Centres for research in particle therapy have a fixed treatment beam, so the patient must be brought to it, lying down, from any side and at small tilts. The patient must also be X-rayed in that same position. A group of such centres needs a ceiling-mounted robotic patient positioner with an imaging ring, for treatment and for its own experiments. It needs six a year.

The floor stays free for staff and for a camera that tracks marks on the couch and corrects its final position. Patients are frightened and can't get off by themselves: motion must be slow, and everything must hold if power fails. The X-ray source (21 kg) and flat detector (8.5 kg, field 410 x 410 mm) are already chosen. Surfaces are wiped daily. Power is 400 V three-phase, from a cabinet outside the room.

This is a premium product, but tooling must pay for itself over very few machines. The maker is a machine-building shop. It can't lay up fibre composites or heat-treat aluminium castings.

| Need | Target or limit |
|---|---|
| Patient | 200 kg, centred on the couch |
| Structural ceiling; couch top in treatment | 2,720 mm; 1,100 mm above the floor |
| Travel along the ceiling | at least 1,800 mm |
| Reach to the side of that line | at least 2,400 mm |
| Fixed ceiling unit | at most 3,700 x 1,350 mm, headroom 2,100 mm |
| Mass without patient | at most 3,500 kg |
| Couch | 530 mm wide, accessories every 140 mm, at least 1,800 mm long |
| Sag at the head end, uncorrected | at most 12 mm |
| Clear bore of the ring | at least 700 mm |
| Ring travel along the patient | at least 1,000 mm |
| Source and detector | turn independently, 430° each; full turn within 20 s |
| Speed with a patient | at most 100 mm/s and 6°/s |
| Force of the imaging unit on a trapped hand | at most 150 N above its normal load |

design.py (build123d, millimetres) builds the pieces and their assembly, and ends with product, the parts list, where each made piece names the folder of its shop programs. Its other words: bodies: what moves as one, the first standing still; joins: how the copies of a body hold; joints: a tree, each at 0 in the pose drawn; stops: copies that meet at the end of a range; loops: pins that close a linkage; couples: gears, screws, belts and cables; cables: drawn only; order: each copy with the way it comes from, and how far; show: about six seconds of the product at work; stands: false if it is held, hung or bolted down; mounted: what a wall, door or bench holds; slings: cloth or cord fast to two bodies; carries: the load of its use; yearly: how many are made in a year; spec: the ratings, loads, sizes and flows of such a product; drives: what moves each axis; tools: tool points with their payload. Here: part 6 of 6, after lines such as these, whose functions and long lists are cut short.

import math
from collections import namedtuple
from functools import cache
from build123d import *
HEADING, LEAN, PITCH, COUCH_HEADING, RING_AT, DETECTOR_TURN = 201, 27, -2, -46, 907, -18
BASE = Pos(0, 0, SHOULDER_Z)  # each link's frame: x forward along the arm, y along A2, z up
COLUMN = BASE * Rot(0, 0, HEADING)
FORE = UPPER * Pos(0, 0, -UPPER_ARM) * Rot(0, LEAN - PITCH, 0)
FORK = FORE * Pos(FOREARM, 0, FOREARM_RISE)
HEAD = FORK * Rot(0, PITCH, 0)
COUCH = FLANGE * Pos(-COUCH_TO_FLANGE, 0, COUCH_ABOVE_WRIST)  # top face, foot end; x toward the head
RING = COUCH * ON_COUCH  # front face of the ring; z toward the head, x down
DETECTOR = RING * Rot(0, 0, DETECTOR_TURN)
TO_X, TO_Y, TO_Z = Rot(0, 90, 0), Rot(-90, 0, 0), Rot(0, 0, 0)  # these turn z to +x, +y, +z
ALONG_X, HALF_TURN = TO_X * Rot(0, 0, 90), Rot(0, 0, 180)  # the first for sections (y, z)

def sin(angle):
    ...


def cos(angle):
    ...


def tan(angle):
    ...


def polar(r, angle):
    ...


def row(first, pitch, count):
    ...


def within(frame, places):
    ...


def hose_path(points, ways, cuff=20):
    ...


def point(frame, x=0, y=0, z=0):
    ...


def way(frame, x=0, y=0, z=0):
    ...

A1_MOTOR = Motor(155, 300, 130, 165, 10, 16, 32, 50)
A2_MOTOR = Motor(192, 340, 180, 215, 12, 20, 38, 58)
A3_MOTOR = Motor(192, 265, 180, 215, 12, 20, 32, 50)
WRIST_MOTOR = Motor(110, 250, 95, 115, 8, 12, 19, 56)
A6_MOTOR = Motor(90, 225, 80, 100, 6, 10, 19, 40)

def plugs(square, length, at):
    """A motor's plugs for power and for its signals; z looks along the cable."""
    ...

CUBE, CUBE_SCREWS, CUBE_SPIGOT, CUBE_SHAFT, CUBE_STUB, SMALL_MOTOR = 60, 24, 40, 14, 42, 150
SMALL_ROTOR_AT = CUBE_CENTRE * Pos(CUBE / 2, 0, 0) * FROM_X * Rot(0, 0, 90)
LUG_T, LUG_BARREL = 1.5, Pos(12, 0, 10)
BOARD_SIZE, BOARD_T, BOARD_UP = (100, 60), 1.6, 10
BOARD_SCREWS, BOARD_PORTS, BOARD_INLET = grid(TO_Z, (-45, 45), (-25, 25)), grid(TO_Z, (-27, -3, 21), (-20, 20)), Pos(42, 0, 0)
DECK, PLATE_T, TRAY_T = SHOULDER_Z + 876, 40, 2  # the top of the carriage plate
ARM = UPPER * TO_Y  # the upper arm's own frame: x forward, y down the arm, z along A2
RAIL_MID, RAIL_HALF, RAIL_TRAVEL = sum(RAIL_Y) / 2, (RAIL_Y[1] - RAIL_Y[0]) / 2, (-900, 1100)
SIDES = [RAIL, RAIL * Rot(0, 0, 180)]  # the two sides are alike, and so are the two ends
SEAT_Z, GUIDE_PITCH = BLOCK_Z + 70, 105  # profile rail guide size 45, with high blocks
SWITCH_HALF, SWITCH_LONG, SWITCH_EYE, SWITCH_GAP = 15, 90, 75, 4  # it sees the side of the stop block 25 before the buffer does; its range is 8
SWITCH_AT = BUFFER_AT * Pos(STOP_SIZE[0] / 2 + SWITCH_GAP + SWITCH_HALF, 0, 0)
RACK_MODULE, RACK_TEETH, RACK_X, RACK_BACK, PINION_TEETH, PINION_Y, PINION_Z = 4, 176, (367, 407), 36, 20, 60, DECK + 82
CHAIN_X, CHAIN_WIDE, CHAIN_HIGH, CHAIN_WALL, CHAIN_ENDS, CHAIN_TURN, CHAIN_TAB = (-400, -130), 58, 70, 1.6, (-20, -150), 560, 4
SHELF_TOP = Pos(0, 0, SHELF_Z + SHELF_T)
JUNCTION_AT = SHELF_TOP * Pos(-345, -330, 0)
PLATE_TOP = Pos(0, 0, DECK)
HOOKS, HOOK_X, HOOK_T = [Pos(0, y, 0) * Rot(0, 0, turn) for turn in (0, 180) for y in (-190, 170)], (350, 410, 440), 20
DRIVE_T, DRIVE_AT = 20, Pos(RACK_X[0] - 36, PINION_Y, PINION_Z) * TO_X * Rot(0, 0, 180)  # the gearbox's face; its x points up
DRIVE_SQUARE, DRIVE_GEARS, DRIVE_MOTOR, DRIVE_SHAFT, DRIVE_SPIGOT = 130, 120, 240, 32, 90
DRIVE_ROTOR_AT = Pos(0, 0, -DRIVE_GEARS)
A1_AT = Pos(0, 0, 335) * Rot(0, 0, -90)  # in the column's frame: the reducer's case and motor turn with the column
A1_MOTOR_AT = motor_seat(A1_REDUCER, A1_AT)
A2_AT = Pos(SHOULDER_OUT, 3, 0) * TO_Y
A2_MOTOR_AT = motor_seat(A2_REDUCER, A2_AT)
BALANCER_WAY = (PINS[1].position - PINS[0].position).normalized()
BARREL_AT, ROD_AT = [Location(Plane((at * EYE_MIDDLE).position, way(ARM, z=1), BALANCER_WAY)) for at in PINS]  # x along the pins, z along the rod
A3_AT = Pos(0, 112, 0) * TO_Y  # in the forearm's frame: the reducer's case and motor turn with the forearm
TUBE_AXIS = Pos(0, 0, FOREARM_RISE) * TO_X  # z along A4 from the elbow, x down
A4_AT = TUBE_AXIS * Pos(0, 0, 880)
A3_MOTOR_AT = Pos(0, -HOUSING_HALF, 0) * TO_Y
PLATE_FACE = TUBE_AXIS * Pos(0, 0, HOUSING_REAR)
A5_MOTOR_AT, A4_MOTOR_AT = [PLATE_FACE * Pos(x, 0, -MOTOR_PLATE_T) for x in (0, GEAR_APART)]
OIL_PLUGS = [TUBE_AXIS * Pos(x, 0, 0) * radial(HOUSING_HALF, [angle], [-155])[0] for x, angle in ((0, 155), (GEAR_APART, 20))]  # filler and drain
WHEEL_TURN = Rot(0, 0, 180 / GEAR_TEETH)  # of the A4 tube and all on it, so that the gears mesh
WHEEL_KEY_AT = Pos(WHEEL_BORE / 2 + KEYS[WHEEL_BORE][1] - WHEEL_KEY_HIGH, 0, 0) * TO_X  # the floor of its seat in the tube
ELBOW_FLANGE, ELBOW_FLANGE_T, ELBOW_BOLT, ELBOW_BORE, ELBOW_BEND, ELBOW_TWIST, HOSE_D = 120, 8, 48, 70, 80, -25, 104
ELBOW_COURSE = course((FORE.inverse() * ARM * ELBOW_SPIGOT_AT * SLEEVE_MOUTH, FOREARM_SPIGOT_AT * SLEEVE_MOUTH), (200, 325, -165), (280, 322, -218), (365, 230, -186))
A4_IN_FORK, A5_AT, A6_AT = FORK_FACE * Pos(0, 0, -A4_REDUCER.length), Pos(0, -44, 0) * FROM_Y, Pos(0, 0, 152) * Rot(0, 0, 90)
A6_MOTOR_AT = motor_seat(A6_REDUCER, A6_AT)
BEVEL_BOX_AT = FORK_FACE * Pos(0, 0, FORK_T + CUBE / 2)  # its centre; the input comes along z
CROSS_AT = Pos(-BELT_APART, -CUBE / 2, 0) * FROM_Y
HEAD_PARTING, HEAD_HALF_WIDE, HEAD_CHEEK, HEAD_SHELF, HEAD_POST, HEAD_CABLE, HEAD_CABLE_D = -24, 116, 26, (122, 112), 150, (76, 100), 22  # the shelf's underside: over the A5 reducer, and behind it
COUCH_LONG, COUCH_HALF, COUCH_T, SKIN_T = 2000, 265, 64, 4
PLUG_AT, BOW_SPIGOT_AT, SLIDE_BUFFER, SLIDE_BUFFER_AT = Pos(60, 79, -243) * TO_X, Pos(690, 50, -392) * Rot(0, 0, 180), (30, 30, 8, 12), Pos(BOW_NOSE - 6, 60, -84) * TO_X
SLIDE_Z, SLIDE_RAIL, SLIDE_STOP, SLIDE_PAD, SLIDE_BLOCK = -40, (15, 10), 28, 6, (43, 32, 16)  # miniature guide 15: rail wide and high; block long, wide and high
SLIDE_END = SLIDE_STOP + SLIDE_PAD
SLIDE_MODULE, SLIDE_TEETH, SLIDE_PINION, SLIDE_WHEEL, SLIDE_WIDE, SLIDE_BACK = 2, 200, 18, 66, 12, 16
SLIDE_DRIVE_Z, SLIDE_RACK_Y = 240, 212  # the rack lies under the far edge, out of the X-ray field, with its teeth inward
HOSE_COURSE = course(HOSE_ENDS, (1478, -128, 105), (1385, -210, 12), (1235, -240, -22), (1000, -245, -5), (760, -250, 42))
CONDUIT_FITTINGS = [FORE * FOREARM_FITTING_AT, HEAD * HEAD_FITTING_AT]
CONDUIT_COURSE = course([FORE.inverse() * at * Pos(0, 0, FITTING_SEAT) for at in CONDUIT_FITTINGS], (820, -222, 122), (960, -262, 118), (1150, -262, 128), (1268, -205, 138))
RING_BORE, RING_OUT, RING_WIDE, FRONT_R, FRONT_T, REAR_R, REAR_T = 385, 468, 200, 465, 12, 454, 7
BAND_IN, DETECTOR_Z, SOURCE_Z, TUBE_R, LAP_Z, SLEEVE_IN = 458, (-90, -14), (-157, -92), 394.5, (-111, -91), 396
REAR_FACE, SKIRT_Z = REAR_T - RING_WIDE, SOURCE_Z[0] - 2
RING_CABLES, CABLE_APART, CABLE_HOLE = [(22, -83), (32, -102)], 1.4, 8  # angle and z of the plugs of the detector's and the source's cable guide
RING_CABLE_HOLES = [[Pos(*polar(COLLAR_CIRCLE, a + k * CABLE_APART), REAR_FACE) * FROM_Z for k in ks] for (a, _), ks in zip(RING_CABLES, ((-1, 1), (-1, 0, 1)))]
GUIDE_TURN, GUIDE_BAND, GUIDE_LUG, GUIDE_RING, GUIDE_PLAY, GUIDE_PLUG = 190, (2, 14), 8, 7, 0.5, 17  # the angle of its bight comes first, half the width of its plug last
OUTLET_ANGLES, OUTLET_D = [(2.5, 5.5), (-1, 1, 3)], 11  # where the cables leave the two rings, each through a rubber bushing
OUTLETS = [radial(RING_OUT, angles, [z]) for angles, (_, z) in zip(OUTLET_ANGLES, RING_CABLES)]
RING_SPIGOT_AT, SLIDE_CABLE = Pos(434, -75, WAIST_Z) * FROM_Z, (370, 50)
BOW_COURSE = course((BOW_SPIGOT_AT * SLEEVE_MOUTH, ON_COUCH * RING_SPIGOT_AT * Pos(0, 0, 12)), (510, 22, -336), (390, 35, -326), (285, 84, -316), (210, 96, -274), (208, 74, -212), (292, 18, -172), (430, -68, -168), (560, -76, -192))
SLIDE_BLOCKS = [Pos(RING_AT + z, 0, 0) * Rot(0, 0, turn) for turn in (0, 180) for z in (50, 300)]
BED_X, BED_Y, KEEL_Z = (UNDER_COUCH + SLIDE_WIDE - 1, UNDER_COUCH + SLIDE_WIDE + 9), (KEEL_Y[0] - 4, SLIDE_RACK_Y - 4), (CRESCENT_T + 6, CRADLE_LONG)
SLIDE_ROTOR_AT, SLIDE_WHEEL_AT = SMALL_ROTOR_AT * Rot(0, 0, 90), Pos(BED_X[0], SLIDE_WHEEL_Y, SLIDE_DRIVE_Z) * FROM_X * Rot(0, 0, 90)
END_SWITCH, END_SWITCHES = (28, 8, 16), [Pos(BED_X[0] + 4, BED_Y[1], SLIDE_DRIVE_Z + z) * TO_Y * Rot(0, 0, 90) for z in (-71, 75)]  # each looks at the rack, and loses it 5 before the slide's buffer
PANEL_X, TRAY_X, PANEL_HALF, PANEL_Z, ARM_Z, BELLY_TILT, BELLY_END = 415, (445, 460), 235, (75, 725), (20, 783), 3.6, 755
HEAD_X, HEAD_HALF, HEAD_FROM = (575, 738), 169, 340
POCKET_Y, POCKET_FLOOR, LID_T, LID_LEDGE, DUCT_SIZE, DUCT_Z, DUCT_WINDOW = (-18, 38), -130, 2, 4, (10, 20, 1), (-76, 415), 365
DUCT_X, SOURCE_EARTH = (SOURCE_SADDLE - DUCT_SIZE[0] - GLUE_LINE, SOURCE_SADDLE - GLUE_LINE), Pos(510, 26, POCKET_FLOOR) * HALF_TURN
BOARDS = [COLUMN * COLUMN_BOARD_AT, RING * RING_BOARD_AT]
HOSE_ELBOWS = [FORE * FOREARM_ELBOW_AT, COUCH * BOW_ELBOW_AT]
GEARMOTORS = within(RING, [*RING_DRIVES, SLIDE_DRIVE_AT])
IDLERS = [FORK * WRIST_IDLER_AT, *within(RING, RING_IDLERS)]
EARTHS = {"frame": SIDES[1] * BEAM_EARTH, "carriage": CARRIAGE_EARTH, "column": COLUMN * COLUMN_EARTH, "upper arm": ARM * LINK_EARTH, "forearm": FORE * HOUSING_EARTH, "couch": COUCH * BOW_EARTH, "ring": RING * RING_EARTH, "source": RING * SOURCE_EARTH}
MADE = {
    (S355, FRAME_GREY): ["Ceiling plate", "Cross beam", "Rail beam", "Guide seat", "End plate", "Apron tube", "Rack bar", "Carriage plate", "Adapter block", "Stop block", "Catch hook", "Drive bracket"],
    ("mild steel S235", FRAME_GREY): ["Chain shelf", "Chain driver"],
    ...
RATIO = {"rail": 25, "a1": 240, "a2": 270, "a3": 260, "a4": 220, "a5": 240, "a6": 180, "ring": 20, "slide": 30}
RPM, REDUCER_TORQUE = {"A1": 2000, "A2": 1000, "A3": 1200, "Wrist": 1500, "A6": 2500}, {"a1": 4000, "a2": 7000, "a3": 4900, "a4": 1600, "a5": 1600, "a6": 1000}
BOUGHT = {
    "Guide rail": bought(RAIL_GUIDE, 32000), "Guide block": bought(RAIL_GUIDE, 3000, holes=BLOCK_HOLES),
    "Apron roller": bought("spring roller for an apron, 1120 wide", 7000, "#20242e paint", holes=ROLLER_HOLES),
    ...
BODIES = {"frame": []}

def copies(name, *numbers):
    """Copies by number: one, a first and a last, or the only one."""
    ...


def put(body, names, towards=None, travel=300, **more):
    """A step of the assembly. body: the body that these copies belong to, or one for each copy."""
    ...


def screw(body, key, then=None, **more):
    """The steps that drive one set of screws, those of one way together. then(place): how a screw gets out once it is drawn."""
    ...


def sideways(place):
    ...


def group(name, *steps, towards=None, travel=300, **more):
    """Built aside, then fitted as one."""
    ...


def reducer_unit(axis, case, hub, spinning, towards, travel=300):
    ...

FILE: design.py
def gearmotor_unit(name, k, use, towards):
    return put(["ring", f"{use} rotor", f"{use} shaft"], [f"{name} {part}-{k}" for part in ("case", "rotor", "output")], towards, 120)


def idler(body, use, name, k, towards):
    return put([body, f"{use} idler"], [f"{name} hub-{k}", f"{name} roller-{k}"], towards, 60)


def along_z(body, name, places, first=1, travel=30):
    """Copies that each go in along the z of their own place."""
    return [step for k, at in enumerate(places, first) for step in put(body, f"{name}-{k}", way(at, z=1), travel)]


def conduit_fitting_steps(body, k):
    at = CONDUIT_FITTINGS[k - 1]
    return put(body, f"Conduit fitting-{k}", way(at, z=1), 40) + put(body, f"Fitting nut-{k}", way(at, z=-1), 15)


def earth(body):
    return put(body, f"Earth lug-{list(EARTHS).index(body) + 1}", way(EARTHS[body], z=1), 30) + screw(body, f"{body} earth")


UP, DOWN, EAST, WEST, FAR, NEAR = [0, 0, 1], [0, 0, -1], [1, 0, 0], [-1, 0, 0], [0, 1, 0], [0, -1, 0]
OUTWARD, INWARD, FORWARD, BACKWARD, HEADWARD, FOOTWARD = way(COLUMN, y=1), way(COLUMN, y=-1), way(FORE, x=1), way(FORE, x=-1), way(COUCH, x=1), way(COUCH, x=-1)
ORDER = [step for steps in (
    put("frame", copies("Ceiling plate", 1, 5)), put("frame", copies("Rail beam", 1, 2), DOWN), put("frame", copies("Cross beam", 1, 5), DOWN), *[put("frame", seat, DOWN) for seat in copies("Guide seat", 1, 4)],
    put("frame", "Rack bar", WEST, 100), put("frame", "Chain shelf", EAST, 100),
    *[put("frame", f"{name}-{k}", w) for k, w in ((1, FAR), (2, NEAR)) for name in ("End plate", "Apron tube")],
    *[put(["frame", "carriage", "carriage"], [f"Guide rail-{k}", *copies("Guide block", 2 * k - 1, 2 * k)], DOWN) for k in (1, 2)], screw("frame", "guide rails"),
    screw("frame", "under the blocks", aside={name: [0, 1.5 * GUIDE_PITCH, 0] for name in copies("Guide block", 1, 4)}),
    put("frame", "Rack shim", DOWN), put("frame", "Rack", DOWN), screw("frame", "racks"),
    *[put("frame", [f"Rail buffer-{k}", f"Limit switch-{k}"], w, 60) for k, w in ((1, NEAR), (2, FAR))], screw("frame", "limit switches", lambda p: [[0, -p.Y / 12, 0], [0, 0, -300]]),
    put("frame", "Junction box", path=[[400, 0, 0], [0, 0, -400]]), screw("frame", "junction box"), put("frame", "Energy chain", path=[[400, 0, 0], [0, 0, -400]]), screw("frame", "chain foot"), earth("frame"),
    group("carriage",
          put("carriage", "Carriage plate"), put("carriage", copies("Adapter block", 1, 4), DOWN), put("carriage", copies("Base dowel", 1, 2), DOWN, 40), put("carriage", [*copies("Stop block", 1, 2), "Drive bracket", "Chain driver"], UP), screw("carriage", "drive bracket"), screw("carriage", "chain driver"), earth("carriage"),
          put(["carriage", "rail rotor", "rail shaft"], ["Rail drive case", "Rail drive rotor", "Rail drive output"], WEST, 100), screw("carriage", "rail drive"), put("rail shaft", "Rail pinion", EAST), screw("rail shaft", "rail pinion"),
          path=[[0, 0, -1], [0, 0, -400]]),
    screw("carriage", "guide blocks"), screw("carriage", "chain head", lambda p: [[-60, 0, 0], [0, 0, 400]]),
    *[put("carriage", f"Catch hook-{k}", path=[[0, math.copysign(450, at.position.Y), 0], way(at, x=-40), [0, 0, -300]]) for k, at in enumerate(HOOKS, 1)], screw("carriage", "catch hooks"),
    put("frame", "Apron roller-1", FAR), put("frame", "Apron roller-2", NEAR), screw("frame", "apron rollers", lambda p: [[0, -math.copysign(35, p.Y), 0], [0, 0, -450]]), put("frame", ["Far apron", "Near apron"], in_place="wound"), screw("carriage", "aprons"),
    put("frame", "Fascia-1", EAST), put("frame", "Fascia-2", WEST), screw("frame", "fascias"), put("carriage", "Tray", DOWN),
    group("base",
          put("column", "Column"), reducer_unit("A1", "column", "carriage", "a1 rotor", UP), screw("column", "A1 case"), put("carriage", "Base", UP), screw("carriage", "A1 hub"),
          put(["column", "a1 rotor"], ["A1 stator", "A1 rotor"], path=[[0, 0, -56], way(COLUMN, y=-300)]), screw("column", "A1 motor", lambda p: [[0, 0, -285], way(COLUMN, y=-300)]),
          reducer_unit("A2", "column", "upper arm", "a2 rotor", OUTWARD), screw("column", "A2 case"), put(["column", "a2 rotor"], ["A2 stator", "A2 rotor"], INWARD), screw("column", "A2 motor"),
          screw("column", "column board spacers"), put("column", "Encoder board", INWARD), screw("column", "column board"), put("column", "Bulkhead", OUTWARD), screw("column", "bulkhead"),
          earth("column"), screw("column", "left spacers"), screw("column", "outer left spacers"), screw("column", "right spacers"), put("column", "Balancer pin-1", OUTWARD), towards=DOWN),
    screw("carriage", "base", sideways),
    put("upper arm", "Link arm", OUTWARD), screw("upper arm", "A2 hub"), put("upper arm", ["Balancer pin-2", "Cover bracket"], OUTWARD), screw("upper arm", "cover bracket"), screw("upper arm", "lid spacers"),
    put("upper arm", "Cable clamp", OUTWARD), screw("upper arm", "cable clamp"), earth("upper arm"),
    group("forearm",
          put("forearm", "Arm housing"), reducer_unit("A3", "forearm", "upper arm", "a3 rotor", OUTWARD), screw("forearm", "A3 case"), put(["forearm", "a3 rotor"], ["A3 stator", "A3 rotor"], INWARD), screw("forearm", "A3 motor"),
          reducer_unit("A4", "forearm", "fork", "a4 tube", FORWARD), screw("forearm", "A4 case"), screw("forearm", "nose spacers"), put("forearm", ["Upper nose plate", "Lower nose plate"], FORWARD), screw("forearm", "nose plate"),
          put("fork", "Wrist fork", FORWARD), screw("fork", "A4 hub"), put(["fork", "a5 rotor", "cross shaft"], [f"Bevel gearbox {part}" for part in ("case", "input", "output")], OUTWARD), screw("fork", "bevel box"),
          put("forearm", ["Shaft seal", *copies("Plate dowel", 1, 2)], BACKWARD, 60),
          group("A4 tube",
                put("a4 tube", "A4 tube"), along_z("a4 tube", "Tube key", [FORE * TUBE_AXIS * WHEEL_TURN * WHEEL_KEY_AT]), put("a4 tube", "Tube gear", BACKWARD),
                put(["a4 tube", "forearm"], ["Tube bearing inner ring", "Tube bearing outer ring"], BACKWARD), towards=BACKWARD, travel=1200),
          group("A4 motor",
                put("forearm", "Motor plate"), put(["forearm", "a4 rotor"], ["Wrist stator-1", "Wrist rotor-1"], BACKWARD), screw("forearm", "A4 motor"), put("a4 rotor", "Motor gear", FORWARD), screw("a4 rotor", "motor gear"), towards=BACKWARD),
          screw("forearm", "motor plate"),
          group("A5 motor", put(["forearm", "a5 rotor"], ["Wrist stator-2", "Wrist rotor-2"]), put("a5 rotor", "A5 tube", FORWARD), screw("a5 rotor", "A5 tube"), towards=BACKWARD, travel=1250), screw("forearm", "A5 motor"),
          along_z("forearm", "Oil plug", within(FORE, OIL_PLUGS)), put("forearm", "Sleeve spigot-2", way(FORE, z=-1)), screw("forearm", "forearm spigot"), earth("forearm"), screw("forearm", "front spacer"), screw("forearm", "rear spacers"), towards=INWARD),
    screw("upper arm", "A3 hub"),
    group("wrist head",
          put("head", "Wrist head"), put("head", "Head bushing", INWARD, 40), reducer_unit("A5", "head", "fork", "a5 input", INWARD), screw("head", "A5 case"), reducer_unit("A6", "head", "couch", "a6 rotor", UP), screw("head", "A6 case"),
          put(["head", "a6 rotor"], ["A6 stator", "A6 rotor"], DOWN), screw("head", "A6 motor"), put("couch", "Tool flange", UP), screw("couch", "A6 hub"), put("couch", "Dowel", UP), screw("head", "wrist spacers"),
          group("rear wrist cover", put("head", "Rear wrist cover"), put("head", "Wrist strap", way(HEAD, x=1)), screw("head", "wrist strap"), towards=way(HEAD, x=-1)),
          group("front wrist cover", put("head", "Front wrist cover"), conduit_fitting_steps("head", 2), towards=way(HEAD, x=1)), screw("head", "wrist covers"), put("head", "Wrist pad", way(HEAD, x=1)), screw("head", "wrist seam"), towards=OUTWARD),
    screw("fork", "A5 hub"), put(["a5 input", "fork"], ["Pulley bearing inner ring", "Pulley bearing outer ring"], INWARD),
    put(["cross shaft", "a5 input"], copies("Wide pulley", 1, 2), INWARD), screw("cross shaft", "cross pulley"), screw("a5 input", "A5 pulley"), put("fork", copies("Wrist belt", 1, 2), in_place="wound"),
    idler("fork", "wrist", "Toothed idler", 1, INWARD), screw("fork", "wrist idler"), put("fork", "Belt cover", INWARD), screw("fork", "belt cover"),
    group("lower forearm cover", put("forearm", "Lower forearm cover"), put("forearm", copies("Seam strap", 1, 6), way(FORE, z=1)), screw("forearm", "forearm straps"), towards=way(FORE, z=-1), travel=230), screw("forearm", "forearm cover"),
    group("upper forearm cover", put("forearm", "Upper forearm cover"), put("forearm", "Backing plate", way(FORE, z=-1)), put("forearm", "Hose elbow-1", way(HOSE_ELBOWS[0], z=1)), screw("forearm", "forearm elbow"), conduit_fitting_steps("forearm", 1), towards=way(FORE, z=1)),
    screw("forearm", "forearm seam"), put("head", "Wrist conduit", in_place="threaded"),
    group("front arm cover", put("upper arm", "Front arm cover"), put("upper arm", copies("Arm strap", 1, 3), OUTWARD), screw("upper arm", "front straps"), path=[way(ARM, z=30), way(ARM, x=210, y=20), way(ARM, z=400)]), screw("upper arm", "front cover"),
    group("rear arm cover", put("upper arm", "Rear arm cover"), put("upper arm", copies("Arm strap", 4, 6), OUTWARD), screw("upper arm", "rear straps"), path=[way(ARM, x=-170), way(ARM, z=400)]),
    put("upper arm", "Sleeve spigot-1", OUTWARD), screw("upper arm", "elbow spigot"), put(["barrel", "rod"], ["Balancer barrel", "Balancer rod"], OUTWARD),
    put(["column", "upper arm"], copies("Pin washer", 1, 2), OUTWARD), screw("column", "column pin"), screw("upper arm", "arm pin"),
    put("upper arm", "Arm lid", OUTWARD), screw("upper arm", "lid"), screw("upper arm", "lid seam"), put("forearm", "Elbow sleeve", in_place="threaded"),
    group("left column cover", put("column", "Left column cover"), put("column", copies("Seam strap", 7, 8), OUTWARD), screw("column", "column straps"), towards=INWARD, travel=450),
    put("column", "Right column cover", OUTWARD, 450), screw("column", "column covers"), screw("column", "column front"), screw("column", "column seam"),
    group("hood", put("carriage", "Hood half-1"), put("carriage", copies("Hood strap", 1, 6), WEST), screw("carriage", "hood straps"), towards=EAST, travel=500),
    put("carriage", "Hood half-2", WEST, 500), screw("carriage", "hood", lambda p: [[0, 0, -40], [p.X, p.Y, 0]]), screw("carriage", "hood seam"),
    group("bow",
          put("couch", "Bow"), put("couch", ["Angled plug", "Slide buffer"], HEADWARD, 20), put("couch", "Sleeve spigot-3", path=[[0, 0, 130], way(COUCH, y=-400)]), screw("couch", "bow spigot"), earth("couch"),
          put("couch", ["Cap", "Hose elbow-2"], way(COUCH, y=-1)), screw("couch", "cap"), screw("couch", "bow elbow"), towards=UP),
    screw("couch", "bow"), put("forearm", "Wrist hose", in_place="threaded"),
    group("couch",
          put("couch", "Bottom skin"), put("couch", copies("Couch edge", 1, 2), UP), *[put("couch", name, UP) for name in ("Foot block", "Couch core", "Head bar", "Top skin")], put("couch", copies("Index piece", 1, 28), UP),
          put("couch", ["Slide rack", *copies("Target", 1, 6)], DOWN), screw("couch", "slide rack"),
          *[put("couch", f"Slide rail-{k}", way(COUCH, y=3 - 2 * k)) for k in (1, 2)], screw("couch", "slide rails"),
          group("ring",
                put("ring", "Bearing collar"), put(["ring", "source"], ["Source bearing inner ring", "Source bearing outer ring"], HEADWARD), put("source", "Source ring", FOOTWARD),
                put("source", "Source clamp ring", HEADWARD), screw("source", "source clamp"), put("ring", "Guide drum", HEADWARD), screw("ring", "drum"),
                put(["ring", "source"], ["Cable band-2", "Guide ring-2"], HEADWARD), put(["ring", "detector"], ["Cable band-1", "Guide ring-1"], HEADWARD), screw("ring", "cable bands"), screw("source", "source guide"),
                group("detector ring",
                      put("ring", "Front carrier"),
                      group("detector bearing", put(["ring", "detector"], ["Detector bearing inner ring", "Detector bearing outer ring"]), put("detector", "Outer clamp ring", HEADWARD), towards=FOOTWARD),
                      put("ring", "Inner clamp ring", FOOTWARD), screw("ring", "inner clamp"), put("detector", "Detector ring", FOOTWARD), screw("detector", "outer clamp"), towards=HEADWARD),
                screw("detector", "detector guide"), screw("detector", "saddle stops"), along_z("detector", "Outlet bushing", within(DETECTOR, OUTLETS[0])), along_z("source", "Outlet bushing", within(RING, OUTLETS[1]), 3),
                put("ring", [*copies("Source belt", 1, 2), "Detector belt"], in_place="wound"),
                group("rear carrier", put("ring", "Rear carrier"), *[idler("ring", use, "Idler", k, HEADWARD) for k, use in enumerate(("detector", "source"), 1)], screw("ring", "ring idlers"), towards=FOOTWARD),
                screw("ring", "collar"), screw("ring", "carriers"), gearmotor_unit("Gearmotor", 1, "detector", FOOTWARD), gearmotor_unit("Gearmotor", 2, "source", FOOTWARD), screw("ring", "ring drives"), earth("ring"),
                put(["detector shaft", "source shaft"], ["Narrow pulley", "Wide pulley-3"], HEADWARD), screw("detector shaft", "detector pulley"), screw("source shaft", "source pulley"),
                screw("ring", "ring board spacers"), put("ring", "Interface board", FOOTWARD), screw("ring", "ring board"), screw("ring", "ear spacers"),
                put("ring", ["Far ring housing", "Near ring housing"], FOOTWARD), screw("ring", "ring housings"), screw("ring", "housing sides"), put("ring", "Housing front", HEADWARD), screw("ring", "housing front"),
                group("cradle",
                      group("cradle weldment", put("ring", "Cradle crescent"), put("ring", "Cradle pan", HEADWARD), put("ring", copies("Cradle gusset", 1, 2), UP)), put("ring", "Cradle bushing", HEADWARD, 40),
                      put("ring", copies("Block shim", 1, 4), UP), put("ring", copies("Slide block", 1, 4), UP), screw("ring", "slide blocks"), towards=HEADWARD),
                screw("ring", "cradle"), towards=HEADWARD, travel=1450),
          *[put("couch", copies(name, 2 * k - 1, 2 * k), way(COUCH, y=3 - 2 * k)) for name in ("Slide stop", "Slide pad") for k in (1, 2)], screw("couch", "slide stops"),
          group("slide drive",
                put("ring", "Cradle keel"), put("ring", "Keel shim", DOWN, 20), put("ring", "Drive bed", UP), screw("ring", "bed"), gearmotor_unit("Slide drive", 1, "slide", DOWN), screw("ring", "slide drive"),
                group("slide wheel", put(["ring", "slide wheel"], ["Wheel stud", "Wheel ring"]), put("slide wheel", "Slide wheel", UP), towards=UP),
                put("ring", copies("End switch", 1, 2), way(COUCH, y=1)), screw("ring", "end switches"), path=[way(COUCH, y=-6), way(COUCH, x=900)]),
          screw("ring", "keel"), screw("ring", "bed front"), put("ring", "Cradle end", DOWN), screw("ring", "cradle end"),
          group("detector arm",
                put("detector", "Detector saddle"), put("detector", "Detector tray", way(DETECTOR, x=-1)), screw("detector", "detector tray"), put("detector", "Detector", way(DETECTOR, x=-1)), screw("detector", "detector"),
                put("detector", "Detector belly", way(DETECTOR, x=1)), towards=way(DETECTOR, x=1)),
          screw("detector", "detector saddle"),
          group("source arm",
                put("source", "Source arm"), put("source", "Collimator housing", DOWN), put("source", "X-ray source", DOWN), screw("source", "source"), put("source", "Source cover", DOWN), screw("source", "source cover"),
                put("source", "Source root", DOWN), screw("source", "source root"),
                put("source", ["Source saddle", "Cable duct"], UP), earth("source"), put("source", "Duct lid", path=[way(COUCH, x=2.5), [0, 0, 100]]), towards=DOWN),
          screw("source", "source saddle"), towards=UP, travel=250),
    screw("couch", "couch"), put("couch", "Foot panel", UP), screw("couch", "foot panel"), put("couch", "Bow sleeve", in_place="threaded"),
) for step in steps]


def joint(name, on, moves, at, axis, limits=None, kind="hinge", **more):
    return {"name": name, "type": kind, "on": on, "moves": moves, "at": point(at), "axis": axis, **({"range": limits} if limits else {}), **more}


def spindle(moves, on, at):
    """A rotor or shaft that turns all round about the z of this place."""
    return joint(moves, on, moves, at, way(at, z=1))


def about(now, low, high):
    return [low - now, high - now]


def geared(follows, drive, ratio, first, second, **more):
    return {"follows": follows, "drive": drive, **({"ratio": ratio} if ratio else {}), "between": [first, second], **more}


def drive(name, motor, rated, speed, **more):
    return {"joint": name, "by": motor, "rated": rated, "peak": round(1.5 * rated), "speed": speed, "brake": True, **more}


def arm_drive(name, motor, k, rated, **more):
    """It runs up to its motor's rated speed, and its driver holds the peak to what the reducer bears."""
    return drive(name, [f"{motor} stator-{k}", f"{motor} rotor-{k}"], rated, 6 * RPM[motor] // RATIO[name], peak=round(min(1.5 * rated, 2.5 * REDUCER_TORQUE[name])), **more)


def pairs(name, numbers, other, how):
    return [[f"{name}-{k}", other, how] for k in numbers]


SLIDE_TRAVEL = [SLIDE_BUFFER_AT.position.X + SLIDE_BUFFER[1] - RING_AT, COUCH_LONG - SLIDE_END - SLIDE_BLOCKS[1].position.X - SLIDE_BLOCK[0] / 2]

# ---------------------------------------------------------------- cables
# The cabinet is left out: its cables plug into the junction box on the rail.
#   400 V 3-phase, fused 63 A: seven servo drivers, each behind its breaker. Each motor's power cable has an earth core and a pair for the brake:
#     4G6 (A2, 32 A, 48 A peak), 4G4 (A3, 23 A, 35 A peak), 4G2.5 (rail and A1, 18 A, 27 A peak), 4G1.5 (A4 to A6, 14 A, 21 A peak).
#   24 V, fused 10 A: the brakes, each from its driver's brake output; 2 A for the encoder board in the column, which feeds the encoders of A1 to A6 through a fuse of 0.5 A each
#     and takes each one's data on a pair of its own to its driver. The rail's encoder and its two limit switches go straight to the junction box.
#   48 V, fused 12 A: the ring's board, which feeds the two rings' gearmotors (2.7 A each) and the slide's (4.4 A), all with driver, brake and encoder built in,
#     the detector and the accessory socket, each through a fuse of 6.3 A, and joins them to one bus. The slide's two end switches go to its driver.
#   230 V, fused 10 A: the X-ray source (7 A), by a cable of its own with an earth core.
#   Imaging: a screened gigabit cable with a frame sync pair runs from the junction box to the detector (300 frames of 17 Mbit in a turn of 18 s are 280 Mbit/s),
#     and a control cable to the source's generator, with pairs for kV, mA and jaws, for exposure and sync, and for the two-channel interlock.
#     Source and detector are reached through the rotary cable guides.
#   An earth wire of 6 mm2 runs from the junction box to a screw of its own on frame, carriage, column, link arm, arm housing, bow, ring and source arm.
#   The room's two-channel stop buttons and the limit switches go to the cabinet's safety relay, which cuts all drivers and the 48 V and 230 V rails; the brakes then close.
EARTH_COLOUR, DATA_COLOUR = "#9bb52e plastic", "#2f7d4f plastic"


def via(body, frame, *corners):
    return [(body, Vector(point(frame, *c))) for c in corners]


def into(body, socket_at, reach):
    return via(body, socket_at, (0, 0, reach), (0, 0, 0))


def inside(hose_course, frame, first, second, count=8):
    """Corners along a hose, which is fast to two bodies."""
    path = hose_path(*hose_course)
    return [via(first if k < count / 2 else second, frame, tuple(path.position_at(k / count)))[0] for k in range(count + 1)]


def bundle(pitch, columns, rows):
    return [complex(u, v) for v in row(pitch * (1 - rows) / 2, pitch, rows) for u in row(pitch * (1 - columns) / 2, pitch, columns)]


def lanes(trunk, spots, twist=lambda k: 1):
    """The corners of cables that run side by side along a trunk. spots: where they lie in its section; twist(k): how they have turned and spread at its k-th corner."""
    ways = [(q - p).normalized() for (_, p), (_, q) in zip(trunk, trunk[1:])]
    side, found = ways[0].cross(Vector(UP)).normalized(), [[] for _ in spots]
    axes = [side, side.cross(ways[0])]
    for k, ((body, p), come, go) in enumerate(zip(trunk, ways[:1] + ways, ways + ways[-1:])):
        u, v = [across - come * (across.dot(come + go) / come.dot(come + go)) for across in axes]
        for corners, spot in zip(found, spots):
            corners.append((body, p + u * (spot * twist(k)).real + v * (spot * twist(k)).imag))
        axes = [shift - go * shift.dot(go) for shift in (u, v)]
    return found


def coiled(first, count):
    """From this corner on the cables lie in a wide coil, eight corners to a turn, which draws out with its hose."""
    return lambda k: complex(*polar(1 + min(k - first, first + count - k, 6) / 3, 45 * (k - first))) if first < k < first + count else 1


def cable(d, *parts, finish="black rubber"):
    """Straight runs between corners, which are rounded to 3.5 diameters."""
    corners = [c for part in parts for c in part]
    legs = [q - p for (_, p), (_, q) in zip(corners, corners[1:])]
    runs = [0, *[3.5 * d * tan(a.get_angle(b) / 2) for a, b in zip(legs, legs[1:])], 0]
    room = [1, *[0.97 * leg.length / max(a + b, 1) for leg, a, b in zip(legs, runs, runs[1:])], 1]
    through = []
    for k, (body, p) in enumerate(corners):
        run = runs[k] * min(1, room[k], room[k + 1])
        ends = [(-run, legs[k - 1])] * (k > 0) + [(run, leg) for leg in legs[k:k + 1]]
        through += [[body, list(p + leg.normalized() * by), list(leg.normalized())] for by, leg in ends[:1 + (run > 0.5)]]
    return {"d": d, "finish": finish, "through": through}


def port(body, board, k):
    return into(body, board * BOARD_PORTS[k] * Pos(0, 0, BOARD_UP + BOARD_T + 1), 20)[::-1]


def inlet(body, board):
    return into(body, board * BOARD_INLET * Pos(0, 0, BOARD_UP + BOARD_T + 5) * TO_X, 45)


def earth_wire(first, second, *parts):
    """From the lug on one body to the lug on the next."""
    start, end = [into(body, EARTHS[body] * LUG_BARREL * Pos(0, side, 0), 25) for body, side in ((first, 2), (second, -2))]
    return cable(5, start[::-1], *parts, end, finish=EARTH_COLOUR)


def motor_plugs(motor, at):
    return plugs(motor.square, motor.length, at)


def bend_of(body, elbow):
    """From a hose elbow's flange to its hose."""
    start, cut = ELBOW_FLANGE_T + 4, ELBOW_BEND * tan(22.5)
    return via(body, elbow * Rot(0, 0, ELBOW_TWIST), (0, 0, start + cut), (ELBOW_BEND - cut, 0, start + ELBOW_BEND))


ON_SHELF, (FIXED_RUN, MOVING_RUN), BIGHT = SHELF_TOP * Pos(0, 0, CHAIN_HIGH / 2), CHAIN_X, (CHAIN_X[1] - CHAIN_X[0]) / 2
BOX_FACE = JUNCTION_AT.position.Y + 150
MAIN = lanes(
    via("frame", ON_SHELF, (FIXED_RUN, BOX_FACE, 0), *[(FIXED_RUN + BIGHT - cos(a) * (BIGHT + 3), CHAIN_TURN + sin(a) * (BIGHT + 3), 0) for a in row(11.25, 22.5, 8)])
    + via("carriage", ON_SHELF, (MOVING_RUN, -290, 0), (0, -290, 0), (0, -45, 0)) + via("carriage", BASE, (0, -45, 730), (0, 0, 560)) + via("column", COLUMN, (0, 0, 222)), bundle(15, 3, 4) + bundle(15, 2, 3)[-2:])
LOOM_Z = 350  # under the upper arm's lid: a loop above the clamp pays out for A2, and a meander below it for A3
A2_SLACK = [(x, y, LOOM_Z) for x, y in ((0, -150), (-170, -100), (-170, 100), (0, 170), (0, 330))]
A3_SLACK = [(x, y, LOOM_Z) for x, y in ((0, 530), (-110, 590), (-110, 740), (85, 740), (85, 888), (-85, 888), (-85, 1036), (95, 1036))]
LIMB_EARTH = 3 + len(A2_SLACK)  # the corner at which the earth wire has left for the link arm's screw
LIMB = lanes(
    via("column", COLUMN, (45, 130, 228), (185, 283, 278), (385, 283, 282)) + via("upper arm", ARM, (140, -95, 287), *A2_SLACK, *A3_SLACK, (95, 1160, 318))
    + inside(ELBOW_COURSE, FORE, "upper arm", "forearm") + via("forearm", FORE, (380, 15, -141), (380, -50, -147)), bundle(12.5, 4, 3) + bundle(12.5, 3, 2)[-1:])
WRIST = lanes(
    via("forearm", HOSE_ELBOWS[0], (0, 0, -65)) + bend_of("forearm", HOSE_ELBOWS[0]) + inside(HOSE_COURSE, FORE, "couch", "forearm", 64)[::-1] + bend_of("couch", HOSE_ELBOWS[1])[::-1]
    + via("couch", HOSE_ELBOWS[1], (0, 0, -85)), [complex(*polar(9, a)) for a in range(0, 360, 72)], coiled(3, 64))
CONDUIT = lanes(via("forearm", CONDUIT_FITTINGS[0], (0, 0, -50)) + inside(CONDUIT_COURSE, FORE, "forearm", "head", 10) + via("head", HEAD, (HEAD_CABLE[0], -20, HEAD_CABLE[1])), [3, -5])
SLIDE = lanes(via("couch", COUCH, (718, 50, -357)) + inside(BOW_COURSE, COUCH, "couch", "ring", 12) + via("ring", RING, (434, -75, -222)), bundle(10, 3, 2))

RAIL_PLUGS = plugs(DRIVE_SQUARE, DRIVE_MOTOR, DRIVE_AT * DRIVE_ROTOR_AT)
A1_PLUGS, A2_PLUGS, A3_PLUGS = motor_plugs(A1_MOTOR, COLUMN * A1_MOTOR_AT), motor_plugs(A2_MOTOR, COLUMN * A2_MOTOR_AT), motor_plugs(A3_MOTOR, FORE * A3_MOTOR_AT)
A4_PLUGS, A5_PLUGS = [motor_plugs(WRIST_MOTOR, FORE * at * HALF_TURN) for at in (A4_MOTOR_AT, A5_MOTOR_AT)]
A6_PLUGS = motor_plugs(A6_MOTOR, HEAD * A6_MOTOR_AT * HALF_TURN)
SMALL_PLUGS = [plugs(CUBE, SMALL_MOTOR, at * rotor_at) for at, rotor_at in zip(GEARMOTORS, (SMALL_ROTOR_AT, SMALL_ROTOR_AT, SLIDE_ROTOR_AT))]


def to_limb(k):
    """From a port of the column's board, up and through the window in the cheek."""
    return port("column", BOARDS[0], k) + via("column", COLUMN, (92 + 7 * (k - 2), -82, 150), (92 + 7 * (k - 2), -75, 250), (85 + 7 * (k - 2), 40, 250))


def to_a3(k):
    return via("forearm", FORE, (370, -150 - 15 * k, -160)) + into("forearm", A3_PLUGS[k], 62)


def to_wrist_motor(plug_at, k):
    y = -100 - 14 * k
    return via("forearm", FORE, (360, y - 10, -178), (-410, y, -170)) + into("forearm", plug_at, -y - WRIST_MOTOR.square / 2)


def to_a6(k):
    x, z = HEAD_CABLE[0] + (-1, 3)[k], HEAD_CABLE[1]
    return TO_HOSE + via("forearm", FORE, (450, -125, -70 - 14 * k), (600, -100, 100 - 14 * k)) + CONDUIT[k] + via("head", HEAD, (x, (38, 16)[k], z)) + into("head", A6_PLUGS[k], 36)


def to_ring(main, limb, wrist, slide):
    """From the junction box into the ring's housing, in these lanes."""
    return MAIN[main] + LIMB[limb] + TO_HOSE + WRIST[wrist][:-1] + INTO_BOW + SLIDE[slide]


def to_collar(guide, k):
    """Along the collar, straight into the plug of a rotary cable guide."""
    return via("ring", RING * RING_CABLE_HOLES[guide][k], (0, 0, 36), (0, 0, REAR_FACE - RING_CABLES[guide][1] + GUIDE_BAND[1] / 2))


def to_detector(k):
    return via("detector", DETECTOR * Rot(0, 0, OUTLET_ANGLES[0][k]), *[(r, 0, z) for r, z in ((BAND_IN, RING_CABLES[0][1]), (491, RING_CABLES[0][1]), (488, 300), (TRAY_X[0] + 1, 300))])


def source_outlet(k):
    return via("source", RING * OUTLETS[1][k], (0, 0, BAND_IN - RING_OUT), (0, 0, 12))


def to_source(k):
    x, y = sum(DUCT_X) / 2, (-4, 4)[k]
    return source_outlet(k) + via("source", RING, (x, y, RING_CABLES[1][1]), (x, y, DUCT_Z[1] - 10), (HEAD_X[0], y, DUCT_Z[1] - 10))

def to_slide_driver(k):
    z = END_SWITCHES[k].position.Z - END_SWITCH[0] / 2
    return via("ring", RING, (BED_X[0] + 5, SLIDE_RACK_Y + 1, z), (BED_X[0] + 5, SLIDE_RACK_Y + 1, z - 10), (BED_X[1] + 4, SLIDE_RACK_Y, z - 28), (326 + 4 * k, 190, z - 55)) + into("ring", SMALL_PLUGS[2][1] * Pos(0, 3.2 * k - 1.6, 0), 40)


TO_HOSE, INTO_BOW = via("forearm", FORE, (375, -170, -130)), via("couch", COUCH, (765, -90, -378), (712, -40, -365))
CABLES = [
    *[cable(d, MAIN[k][:11], via("carriage", ON_SHELF, (50, -190, -40 - 20 * k)), into("carriage", RAIL_PLUGS[k], 70)) for k, d in enumerate((13, 6))],
    cable(13, MAIN[2], via("column", COLUMN, (100, -15, 225), (108, -150, 215)), into("column", A1_PLUGS[0], 50)),
    cable(16, MAIN[4], via("column", COLUMN, (105, -15, 205), (115, -220, 200), (190, -330, -170)), into("column", A2_PLUGS[0], 75)),
    cable(14, MAIN[3], LIMB[5], to_a3(0)),
    cable(11, MAIN[5], LIMB[1], to_wrist_motor(A4_PLUGS[0], 0)),
    cable(11, MAIN[6], LIMB[2], to_wrist_motor(A5_PLUGS[0], 2)),
    cable(10, MAIN[7], LIMB[6], to_a6(0)),
    cable(8, MAIN[8], via("column", COLUMN, (112, -15, 238), (120, -62, 215)), inlet("column", BOARDS[0])),
    cable(9, to_ring(9, 9, 0, 1), inlet("ring", BOARDS[1])),
    cable(7, to_ring(10, 10, 1, 0), via("ring", RING, (402, 20, -229), (378, 150, -230)), to_collar(1, 0)),
    cable(5, to_ring(13, 12, 2, 5), via("ring", RING, (400, 0, -222), (392, 70, -222), (366, 162, -225)), to_collar(1, 1)),
    cable(6, to_ring(12, 11, 3, 4), via("ring", RING, (410, 10, -231), (402, 90, -232)), to_collar(0, 0), finish=DATA_COLOUR),
    cable(6, port("column", BOARDS[0], 0), into("column", A1_PLUGS[1], 26)),
    cable(6, port("column", BOARDS[0], 1), via("column", COLUMN, (175, -110, -40), (205, -330, -140)), into("column", A2_PLUGS[1], 45)),
    cable(6, to_limb(2), LIMB[4], to_a3(1)),
    cable(6, to_limb(3), LIMB[0], to_wrist_motor(A4_PLUGS[1], 1)),
    cable(6, to_limb(4), LIMB[3], to_wrist_motor(A5_PLUGS[1], 3)),
    cable(6, to_limb(5), LIMB[7], to_a6(1)),
    cable(5, port("ring", BOARDS[1], 0), via("ring", RING, (425, 205, -231), (412, 232, -282)), into("ring", SMALL_PLUGS[0][0], 24)),
    cable(5, port("ring", BOARDS[1], 2), via("ring", RING, (446, -42, -231), (472, -80, -228), (425, -205, -231), (412, -232, -282)), into("ring", SMALL_PLUGS[1][0], 24)),
    cable(5, port("ring", BOARDS[1], 4), via("ring", RING, (415, SLIDE_CABLE[1], -226), (*SLIDE_CABLE, -220), (*SLIDE_CABLE, 36), (362, 118, 42)), into("ring", SMALL_PLUGS[2][0], 34)),
    *[cable(3, to_slide_driver(k)) for k in range(2)],
    cable(5, port("ring", BOARDS[1], 3), to_collar(0, 1)),
    cable(5, port("ring", BOARDS[1], 5), via("ring", RING, (425, 30, -226)), SLIDE[2][::-1], via("couch", COUCH, (718, -25, -350), (560, -60, -372), (400, -50, -362), (280, 0, -352), (150, PLUG_AT.position.Y, -342)), into("couch", COUCH * PLUG_AT * Pos(50, 0, 24) * TO_X, 24)),
    cable(6, to_detector(0), finish=DATA_COLOUR), cable(5, to_detector(1)), cable(7, to_source(0)), cable(5, to_source(1)),
    cable(5, via("frame", ON_SHELF, (-300, BOX_FACE, 0), (-300, BOX_FACE + 60, 0)), into("frame", EARTHS["frame"] * LUG_BARREL, 40), finish=EARTH_COLOUR),
    earth_wire("frame", "carriage", via("frame", ON_SHELF, (-340, -130, 60), (-340, -150, 15)), MAIN[11][:11], via("carriage", ON_SHELF, (-38, -170, -40))),
    earth_wire("carriage", "column", via("carriage", PLATE_TOP, (-25, -55, 50)), MAIN[11][12:], via("column", COLUMN, (5, 60, 215))),
    earth_wire("column", "upper arm", LIMB[8][:LIMB_EARTH]),
    earth_wire("upper arm", "forearm", LIMB[8][LIMB_EARTH:-1], via("forearm", FORE, (392, -45, -182), (438, -4, -184))),
    earth_wire("forearm", "couch", TO_HOSE, WRIST[4][:-1], via("couch", COUCH, (760, -90, -378), (715, -55, -350))),
    earth_wire("couch", "ring", SLIDE[3]),
    cable(5, into("ring", EARTHS["ring"] * LUG_BARREL * Pos(0, 2, 0), 20)[::-1], via("ring", RING, (396, -60, -216), (396, 30, -216), (360, 172, -217)), to_collar(1, 2), finish=EARTH_COLOUR),
    cable(5, source_outlet(2), into("source", EARTHS["source"] * LUG_BARREL, 18), finish=EARTH_COLOUR),
    *[cable(5, into("frame", at * SWITCH_AT * Pos(SWITCH_HALF, 0, 24) * TO_X, 40)[::-1], via("frame", TO_Z, *run)) for at, run in zip(SIDES, (
        [(150, 1666, DECK + 130), (-434, 1666, DECK + 130), (-434, BOX_FACE, DECK + 130)], [(-425, -1300, DECK + 135), (-425, -900, DECK + 135), (-425, BOX_FACE - 300, DECK + 135)]))],
]

product = {
    "name": "Ceiling-mounted patient positioner with imaging ring",
    "yearly": 6,
    "pieces": {**{name: {"folder": name.lower().replace(" ", "_"), "material": material, "finish": finish} for (material, finish), names in MADE.items() for name in names}, **BOUGHT},
    "bodies": BODIES,
    "joins": [
        *[j for k in (1, 2) for j in pairs("Ceiling plate", range(1, 6), f"Rail beam-{k}", "weld") + pairs("Cross beam", range(1, 6), f"Rail beam-{k}", "weld") + pairs("End plate", (1, 2), f"Rail beam-{k}", "weld")],
        *[j for k in (1, 2) for j in pairs("Guide seat", (2 * k - 1, 2 * k), f"Rail beam-{k}", "weld") + pairs("Apron tube", [k], f"End plate-{k}", "weld")],
        ["Rack bar-1", "Rail beam-1", "weld"], ["Chain shelf-1", "Rail beam-2", "weld"], ["Cradle pan-1", "Cradle crescent-1", "weld"],
        *pairs("Cradle gusset", (1, 2), "Cradle pan-1", "weld"), *pairs("Cradle gusset", (1, 2), "Cradle crescent-1", "weld"),
        *pairs("Adapter block", range(1, 5), "Carriage plate-1", "weld"), *pairs("Stop block", (1, 2), "Carriage plate-1", "weld"),
        ["Dowel-1", "Tool flange-1", "press"], ["Base dowel-1", "Adapter block-1", "press"], ["Base dowel-2", "Adapter block-3", "press"], *pairs("Plate dowel", (1, 2), "Arm housing-1", "press"),
        ["Balancer pin-1", "Column-1", "press"], ["Balancer pin-2", "Link arm-1", "press"], ["Shaft seal-1", "Arm housing-1", "press"], ["Slide wheel-1", "Wheel ring-1", "press"],
        ["Tube gear-1", "A4 tube-1", "press"], ["Tube bearing inner ring-1", "A4 tube-1", "press"], ["Tube bearing outer ring-1", "Motor plate-1", "glue"], ["Rack shim-1", "Rack bar-1", "glue"],
        ["Pulley bearing inner ring-1", "A5 reducer input-1", "press"], ["Pulley bearing outer ring-1", "Wrist fork-1", "glue"], ["Tube key-1", "Tube gear-1", "glue"],
        ["Head bushing-1", "Wrist head-1", "glue"], ["Cradle bushing-1", "Cradle crescent-1", "glue"], *pairs("Outlet bushing", (1, 2), "Detector ring-1", "glue"), *pairs("Outlet bushing", (3, 4, 5), "Source ring-1", "glue"),
        ["Cable duct-1", "Source root-1", "glue"], ["Duct lid-1", "Source saddle-1", "glue"], *[[f"Slide pad-{k}", f"Slide stop-{k}", "glue"] for k in range(1, 5)],
        *[[part, skin, "glue"] for skin in ("Top skin-1", "Bottom skin-1") for part in ("Couch edge-1", "Couch edge-2", "Foot block-1", "Couch core-1", "Head bar-1")],
        *pairs("Index piece", range(1, 29), "Top skin-1", "glue"), *pairs("Target", range(1, 7), "Bottom skin-1", "glue"), ["Detector belly-1", "Detector tray-1", "glue"],
        *pairs("Sleeve spigot", (1, 2), "Elbow sleeve-1", "tie"), ["Bow sleeve-1", "Sleeve spigot-3", "tie"], ["Bow sleeve-1", "Near ring housing-1", "tie"],
        *pairs("Hose elbow", (1, 2), "Wrist hose-1", "clamp"), *pairs("Conduit fitting", (1, 2), "Wrist conduit-1", "clamp"),
        ["Far apron-1", "Apron roller-1", "linked"], ["Near apron-1", "Apron roller-2", "linked"],  # each roller is one piece with its spool
    ],
    "joints": [
        joint("rail", "frame", "carriage", BASE, FAR, list(RAIL_TRAVEL), "slide"),
        joint("a1", "carriage", "column", COLUMN * A1_AT, UP, about(HEADING - 180, -185, 185)),
        joint("a2", "column", "upper arm", COLUMN * A2_AT, INWARD, about(LEAN, -50, 76)),  # -140 to -14 from the level
        joint("a3", "upper arm", "forearm", FORE * A3_AT, INWARD, about(90 - LEAN + PITCH, -120, 155)),
        joint("a4", "forearm", "fork", FORE * A4_AT, FORWARD, [-350, 350]),
        joint("a5", "fork", "head", HEAD * A5_AT, INWARD, about(90 - PITCH, -122.5, 122.5)),
        joint("a6", "head", "couch", HEAD * A6_AT, UP, about(COUCH_HEADING - HEADING + 180, -350, 350)),
        joint("slide", "couch", "ring", RING, HEADWARD, SLIDE_TRAVEL, "slide", after={"source": 90}),  # the source turns aside to pass wrist and bow
        joint("source", "ring", "source", RING, HEADWARD, [-240, 240]),
        joint("detector", "ring", "detector", RING, HEADWARD, about(DETECTOR_TURN, -240, 240)),
        spindle("rail shaft", "carriage", DRIVE_AT), spindle("rail rotor", "carriage", DRIVE_AT * DRIVE_ROTOR_AT),
        spindle("a1 rotor", "column", COLUMN * A1_MOTOR_AT), spindle("a2 rotor", "column", COLUMN * A2_MOTOR_AT), spindle("a3 rotor", "forearm", FORE * A3_MOTOR_AT),
        spindle("a4 tube", "forearm", FORE * PLATE_FACE), spindle("a4 rotor", "forearm", FORE * A4_MOTOR_AT),
        spindle("a5 input", "fork", FORK * A5_AT), spindle("cross shaft", "fork", FORK * CROSS_AT), spindle("a6 rotor", "head", HEAD * A6_MOTOR_AT),
        spindle("a5 rotor", "fork", FORK * BEVEL_BOX_AT),  # it runs in its stator on the forearm, and is counted from the fork, on the same axis
        *[spindle(f"{use} idler", on, at) for use, on, at in zip(("wrist", "detector", "source"), ("fork", "ring", "ring"), IDLERS)], spindle("slide wheel", "ring", RING * SLIDE_WHEEL_AT),
        *[s for use, at in zip(("detector", "source", "slide"), GEARMOTORS) for s in (spindle(f"{use} shaft", "ring", at), spindle(f"{use} rotor", "ring", at * SMALL_ROTOR_AT))],
        joint("barrel", "column", "barrel", BARREL_AT, INWARD), joint("rod", "barrel", "rod", ROD_AT, list(BALANCER_WAY), [-106, 140], "slide"),
    ],
    "loops": [{"between": ["rod", "upper arm"], "at": point(ROD_AT), "axis": INWARD}],
    "stops": [
        {"joint": "rail", "at": RAIL_TRAVEL[0], "between": ["Stop block-1", "Rail buffer-2"]}, {"joint": "rail", "at": RAIL_TRAVEL[1], "between": ["Stop block-2", "Rail buffer-1"]},
        {"joint": "slide", "at": SLIDE_TRAVEL[0], "between": ["Cradle crescent-1", "Slide buffer-1"]}, {"joint": "slide", "at": SLIDE_TRAVEL[1], "between": ["Slide block-2", "Slide pad-2"]},
    ],
    "couples": [
        geared("rail shaft", "rail", 360 / (math.pi * RACK_MODULE * PINION_TEETH), "Rail pinion-1", "Rack-1"),
        geared("rail rotor", "rail shaft", RATIO["rail"], "Rail drive rotor-1", "Rail drive output-1", unit=True),
        *[geared(f"a{k} {part}", f"a{k}", RATIO[f"a{k}"], f"A{k} reducer input-1", f"A{k} reducer {'case' if k == 5 else 'hub'}-1", unit=True) for k, part in enumerate(("rotor", "rotor", "rotor", "tube", "input", "rotor"), 1)],
        geared("a4 rotor", "a4 tube", -1, "Motor gear-1", "Tube gear-1"),
        *[geared("cross shaft", "a5 input", None, "Wide pulley-1", "Wide pulley-2", belt=belt) for belt in copies("Wrist belt", 1, 2)],
        geared("a5 rotor", "cross shaft", 1, "Bevel gearbox input-1", "Bevel gearbox output-1", unit=True),
        geared("detector shaft", "detector", None, "Narrow pulley-1", "Detector ring-1", belt="Detector belt-1"),
        *[geared("source shaft", "source", None, "Wide pulley-3", "Source ring-1", belt=belt) for belt in copies("Source belt", 1, 2)],
        geared("slide wheel", "slide", 360 / (math.pi * SLIDE_MODULE * SLIDE_WHEEL), "Slide wheel-1", "Slide rack-1"),
        geared("slide shaft", "slide wheel", -SLIDE_WHEEL / SLIDE_PINION, "Slide drive output-1", "Slide wheel-1"),
        *[geared(f"{use} rotor", f"{use} shaft", RATIO["ring"], f"Gearmotor rotor-{k}", f"Gearmotor output-{k}", unit=True) for k, use in enumerate(("detector", "source"), 1)],
        geared("slide rotor", "slide shaft", RATIO["slide"], "Slide drive rotor-1", "Slide drive output-1", unit=True),
    ],
    "drives": [  # motor torque x ratio x 0.85 to 0.9, or what the reducer bears if that is less; A2's counterbalance adds 3,300. With a patient the speeds are 6 degrees and 100 mm a second
        drive("rail", ["Rail drive case-1", "Rail drive rotor-1"], 5600, 200), arm_drive("a1", "A1", 1, 4900), arm_drive("a2", "A2", 1, 15750), arm_drive("a3", "A3", 1, 11000),
        arm_drive("a4", "Wrist", 1, 3450), arm_drive("a5", "Wrist", 2, 3600, **{"with": "a4"}), arm_drive("a6", "A6", 1, 1235),
        # These three pass the patient's hands: each driver stops when its current stands for 150 N more than weight and friction ask.
        drive("detector", ["Gearmotor case-1", "Gearmotor rotor-1"], 300, 20), drive("source", ["Gearmotor case-2", "Gearmotor rotor-2"], 325, 20), drive("slide", ["Slide drive case-1", "Slide drive rotor-1"], 1750, 100),
    ],
    "tools": [{"on": "Top skin-1", "at": point(COUCH, COUCH_LONG / 2), "payload_kg": 200}],
    "slings": [
        ["Energy chain-1", "frame", "carriage"], ["Near apron-1", "frame", "carriage"], ["Far apron-1", "frame", "carriage"], ["Elbow sleeve-1", "upper arm", "forearm"], ["Wrist hose-1", "forearm", "couch"],
        ["Wrist conduit-1", "forearm", "head"], ["Bow sleeve-1", "couch", "ring"],
    ],
    "cables": CABLES,
    "order": ORDER,
    "show": [
        {"move": {"rail": 400, "a1": 12, "a2": 19, "a3": -28, "a5": 9, "a6": -35}, "seconds": 1.5},
        {"move": {"a4": 5, "a5": 13, "slide": 300}, "seconds": 0.7},
        {"move": {"a4": 0, "a5": 9, "source": -50, "detector": -230 - DETECTOR_TURN}, "seconds": 1},
        {"move": {"source": 200, "detector": 20 - DETECTOR_TURN}, "seconds": 1.5, "steady": True},
        {"move": {"source": 0, "detector": 0, "slide": 0}, "seconds": 0.8},
        {"move": {"rail": 0, "a1": 0, "a2": 0, "a3": 0, "a5": 0, "a6": 0}, "seconds": 1.2},
    ],
    "carries": [{"on": ["Top skin-1"], "newtons": 2000}],
    "stands": False,
    "mounted": copies("Ceiling plate", 1, 5),
    "spec": {"grams": 3100000},
}
